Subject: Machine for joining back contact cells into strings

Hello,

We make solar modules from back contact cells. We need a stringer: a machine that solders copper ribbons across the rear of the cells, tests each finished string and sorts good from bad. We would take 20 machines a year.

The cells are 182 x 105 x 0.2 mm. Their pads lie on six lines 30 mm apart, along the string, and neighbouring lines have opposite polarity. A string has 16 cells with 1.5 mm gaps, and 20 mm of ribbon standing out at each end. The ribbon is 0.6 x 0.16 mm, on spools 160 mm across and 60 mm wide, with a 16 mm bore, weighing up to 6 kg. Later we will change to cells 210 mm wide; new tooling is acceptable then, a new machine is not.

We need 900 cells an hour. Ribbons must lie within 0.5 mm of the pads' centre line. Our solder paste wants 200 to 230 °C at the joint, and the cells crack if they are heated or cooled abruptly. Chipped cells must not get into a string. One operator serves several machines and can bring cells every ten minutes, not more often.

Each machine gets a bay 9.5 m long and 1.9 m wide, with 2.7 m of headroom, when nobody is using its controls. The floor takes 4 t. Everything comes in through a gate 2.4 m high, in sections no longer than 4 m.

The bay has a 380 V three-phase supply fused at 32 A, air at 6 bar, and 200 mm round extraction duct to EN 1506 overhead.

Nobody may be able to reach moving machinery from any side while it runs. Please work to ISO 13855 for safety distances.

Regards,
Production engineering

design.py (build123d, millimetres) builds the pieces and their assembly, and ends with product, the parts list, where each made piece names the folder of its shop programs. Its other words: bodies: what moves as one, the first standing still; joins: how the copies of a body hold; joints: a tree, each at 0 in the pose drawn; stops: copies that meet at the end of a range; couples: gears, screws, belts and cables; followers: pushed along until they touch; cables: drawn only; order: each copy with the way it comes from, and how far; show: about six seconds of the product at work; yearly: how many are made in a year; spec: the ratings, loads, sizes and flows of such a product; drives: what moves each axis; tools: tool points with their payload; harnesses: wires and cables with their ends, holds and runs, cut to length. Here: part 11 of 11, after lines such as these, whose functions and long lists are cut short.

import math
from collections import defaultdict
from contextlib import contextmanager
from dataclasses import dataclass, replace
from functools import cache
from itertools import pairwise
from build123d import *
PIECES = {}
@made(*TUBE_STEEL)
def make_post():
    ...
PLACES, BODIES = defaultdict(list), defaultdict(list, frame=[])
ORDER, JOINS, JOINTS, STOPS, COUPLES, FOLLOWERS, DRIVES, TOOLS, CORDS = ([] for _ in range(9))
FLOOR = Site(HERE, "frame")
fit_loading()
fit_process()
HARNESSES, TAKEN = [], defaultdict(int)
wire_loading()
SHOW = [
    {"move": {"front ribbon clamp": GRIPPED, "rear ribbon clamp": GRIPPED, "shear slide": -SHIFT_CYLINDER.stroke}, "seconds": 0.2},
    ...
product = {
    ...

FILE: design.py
    "pieces": PIECES,
    "bodies": BODIES,
    "joins": JOINS,
    "joints": JOINTS,
    "stops": STOPS,
    "couples": COUPLES,
    "followers": FOLLOWERS,
    "drives": DRIVES,
    "tools": TOOLS,
    # Supplies: 380 V 3-phase from the plant (5x6) by the process isolator and the 25 A main breaker. Each phase has heat 12.3 A and blower 1.1 A; L1 also loading 6.5 (by its own
    #   isolator) and servo drive 3 with 3; L2 servo drives 2 and 4 with 8.8; L3 robot 4.8 and control 5. 24 V 20 A from a rail supply in the loading and in the process section;
    #   0 to 60 V 10 A for the probes; air at 0.6 MPa to each service unit. N and PE run to all three terminal rows, PE on to the frames and the isolators' doors.
    # Safety: three stop buttons, the door switches and the three light curtains (4x0.25) open the safety relay, which drops the three contactors. These cut the servo drives, robot, heat and
    #   blower, and with a further pole the 24 V of the steppers, motor rollers, brakes and valves: the brakes close, and each island's dump valve vents its cylinders, all but the ribbon clamps, which shut.
    # Loading plate: servo drive 1 (two pickers, feed belt; 4x0.5 screened and an encoder cable each); stepper drive (two stack lifts, 4x0.5; two lane rollers);
    #   remote I/O (lane buttons, stack sensors, reed switches, cell light; 0.25 mm2); valve island (picker strokes and cups, air knives, feed belt vacuum; its two stations ahead of the dump valve stay blank); two fans (24 V, 2x0.75).
    # Drive plate: servo drives 2 (four paste slides), 3 (ribbon draw, two frame handlers, lamp lift and its brake, 2x0.25) and 4 (soldering and exit belts, traverse and string lift
    #   with their brakes); stepper drive (six spools, return roller); robot controller (15x0.5 screened for four motors, earth and brake; an encoder cable); vision computer (four cameras, touch panel; Cat6); valve island
    #   (gripper lift, shift and jaw, two clamps, shear, shear slide, handler strokes, cutter, syringes, robot and pickup cups; hose 4 and 8); two fans.
    # Control plate: main breaker, breakers for heat and control; heater controller (ten plate heaters 2 A, each with a type K lead of its own, four lamps 4.3 A, pyrometer, hood fan and earth); probe supply (2.5 mm2);
    #   blower (4x0.75); one fan; remote I/O (jet valves, frame magnets, dancer, frame and string gap sensors, reed switches, tower light, the tall curtains' emitters, the touch panel's 24 V by 2x0.5);
    #   the controller's bus runs to all drives, islands and I/O blocks.
    "harnesses": HARNESSES,
    "cables": CORDS,  # the six ribbons
    "order": ORDER,
    "show": SHOW,
    "spec": {"size": [None, None, 2377], "grams": 3200000,
             "volts": 380, "watts": 15000, "bar": 6, "range_c": [20, 230],
             "hot": {f"Heated plate-{n}": heat for n, heat in enumerate((70, 110, 150, 110, 70), 1)},
             "loads": [{"on": "Spool shaft-1", "newtons": 120, "way": [0, 0, -1]}],
             "mates": [[f"{piece}-{n + 1}", face] for piece, face in (("Air service unit", "G3/8"), ("Exhaust stub", "duct 200"), ("Spool shaft", "spool bore 16"))
                       for n in range(len(PLACES[piece]))]},
}
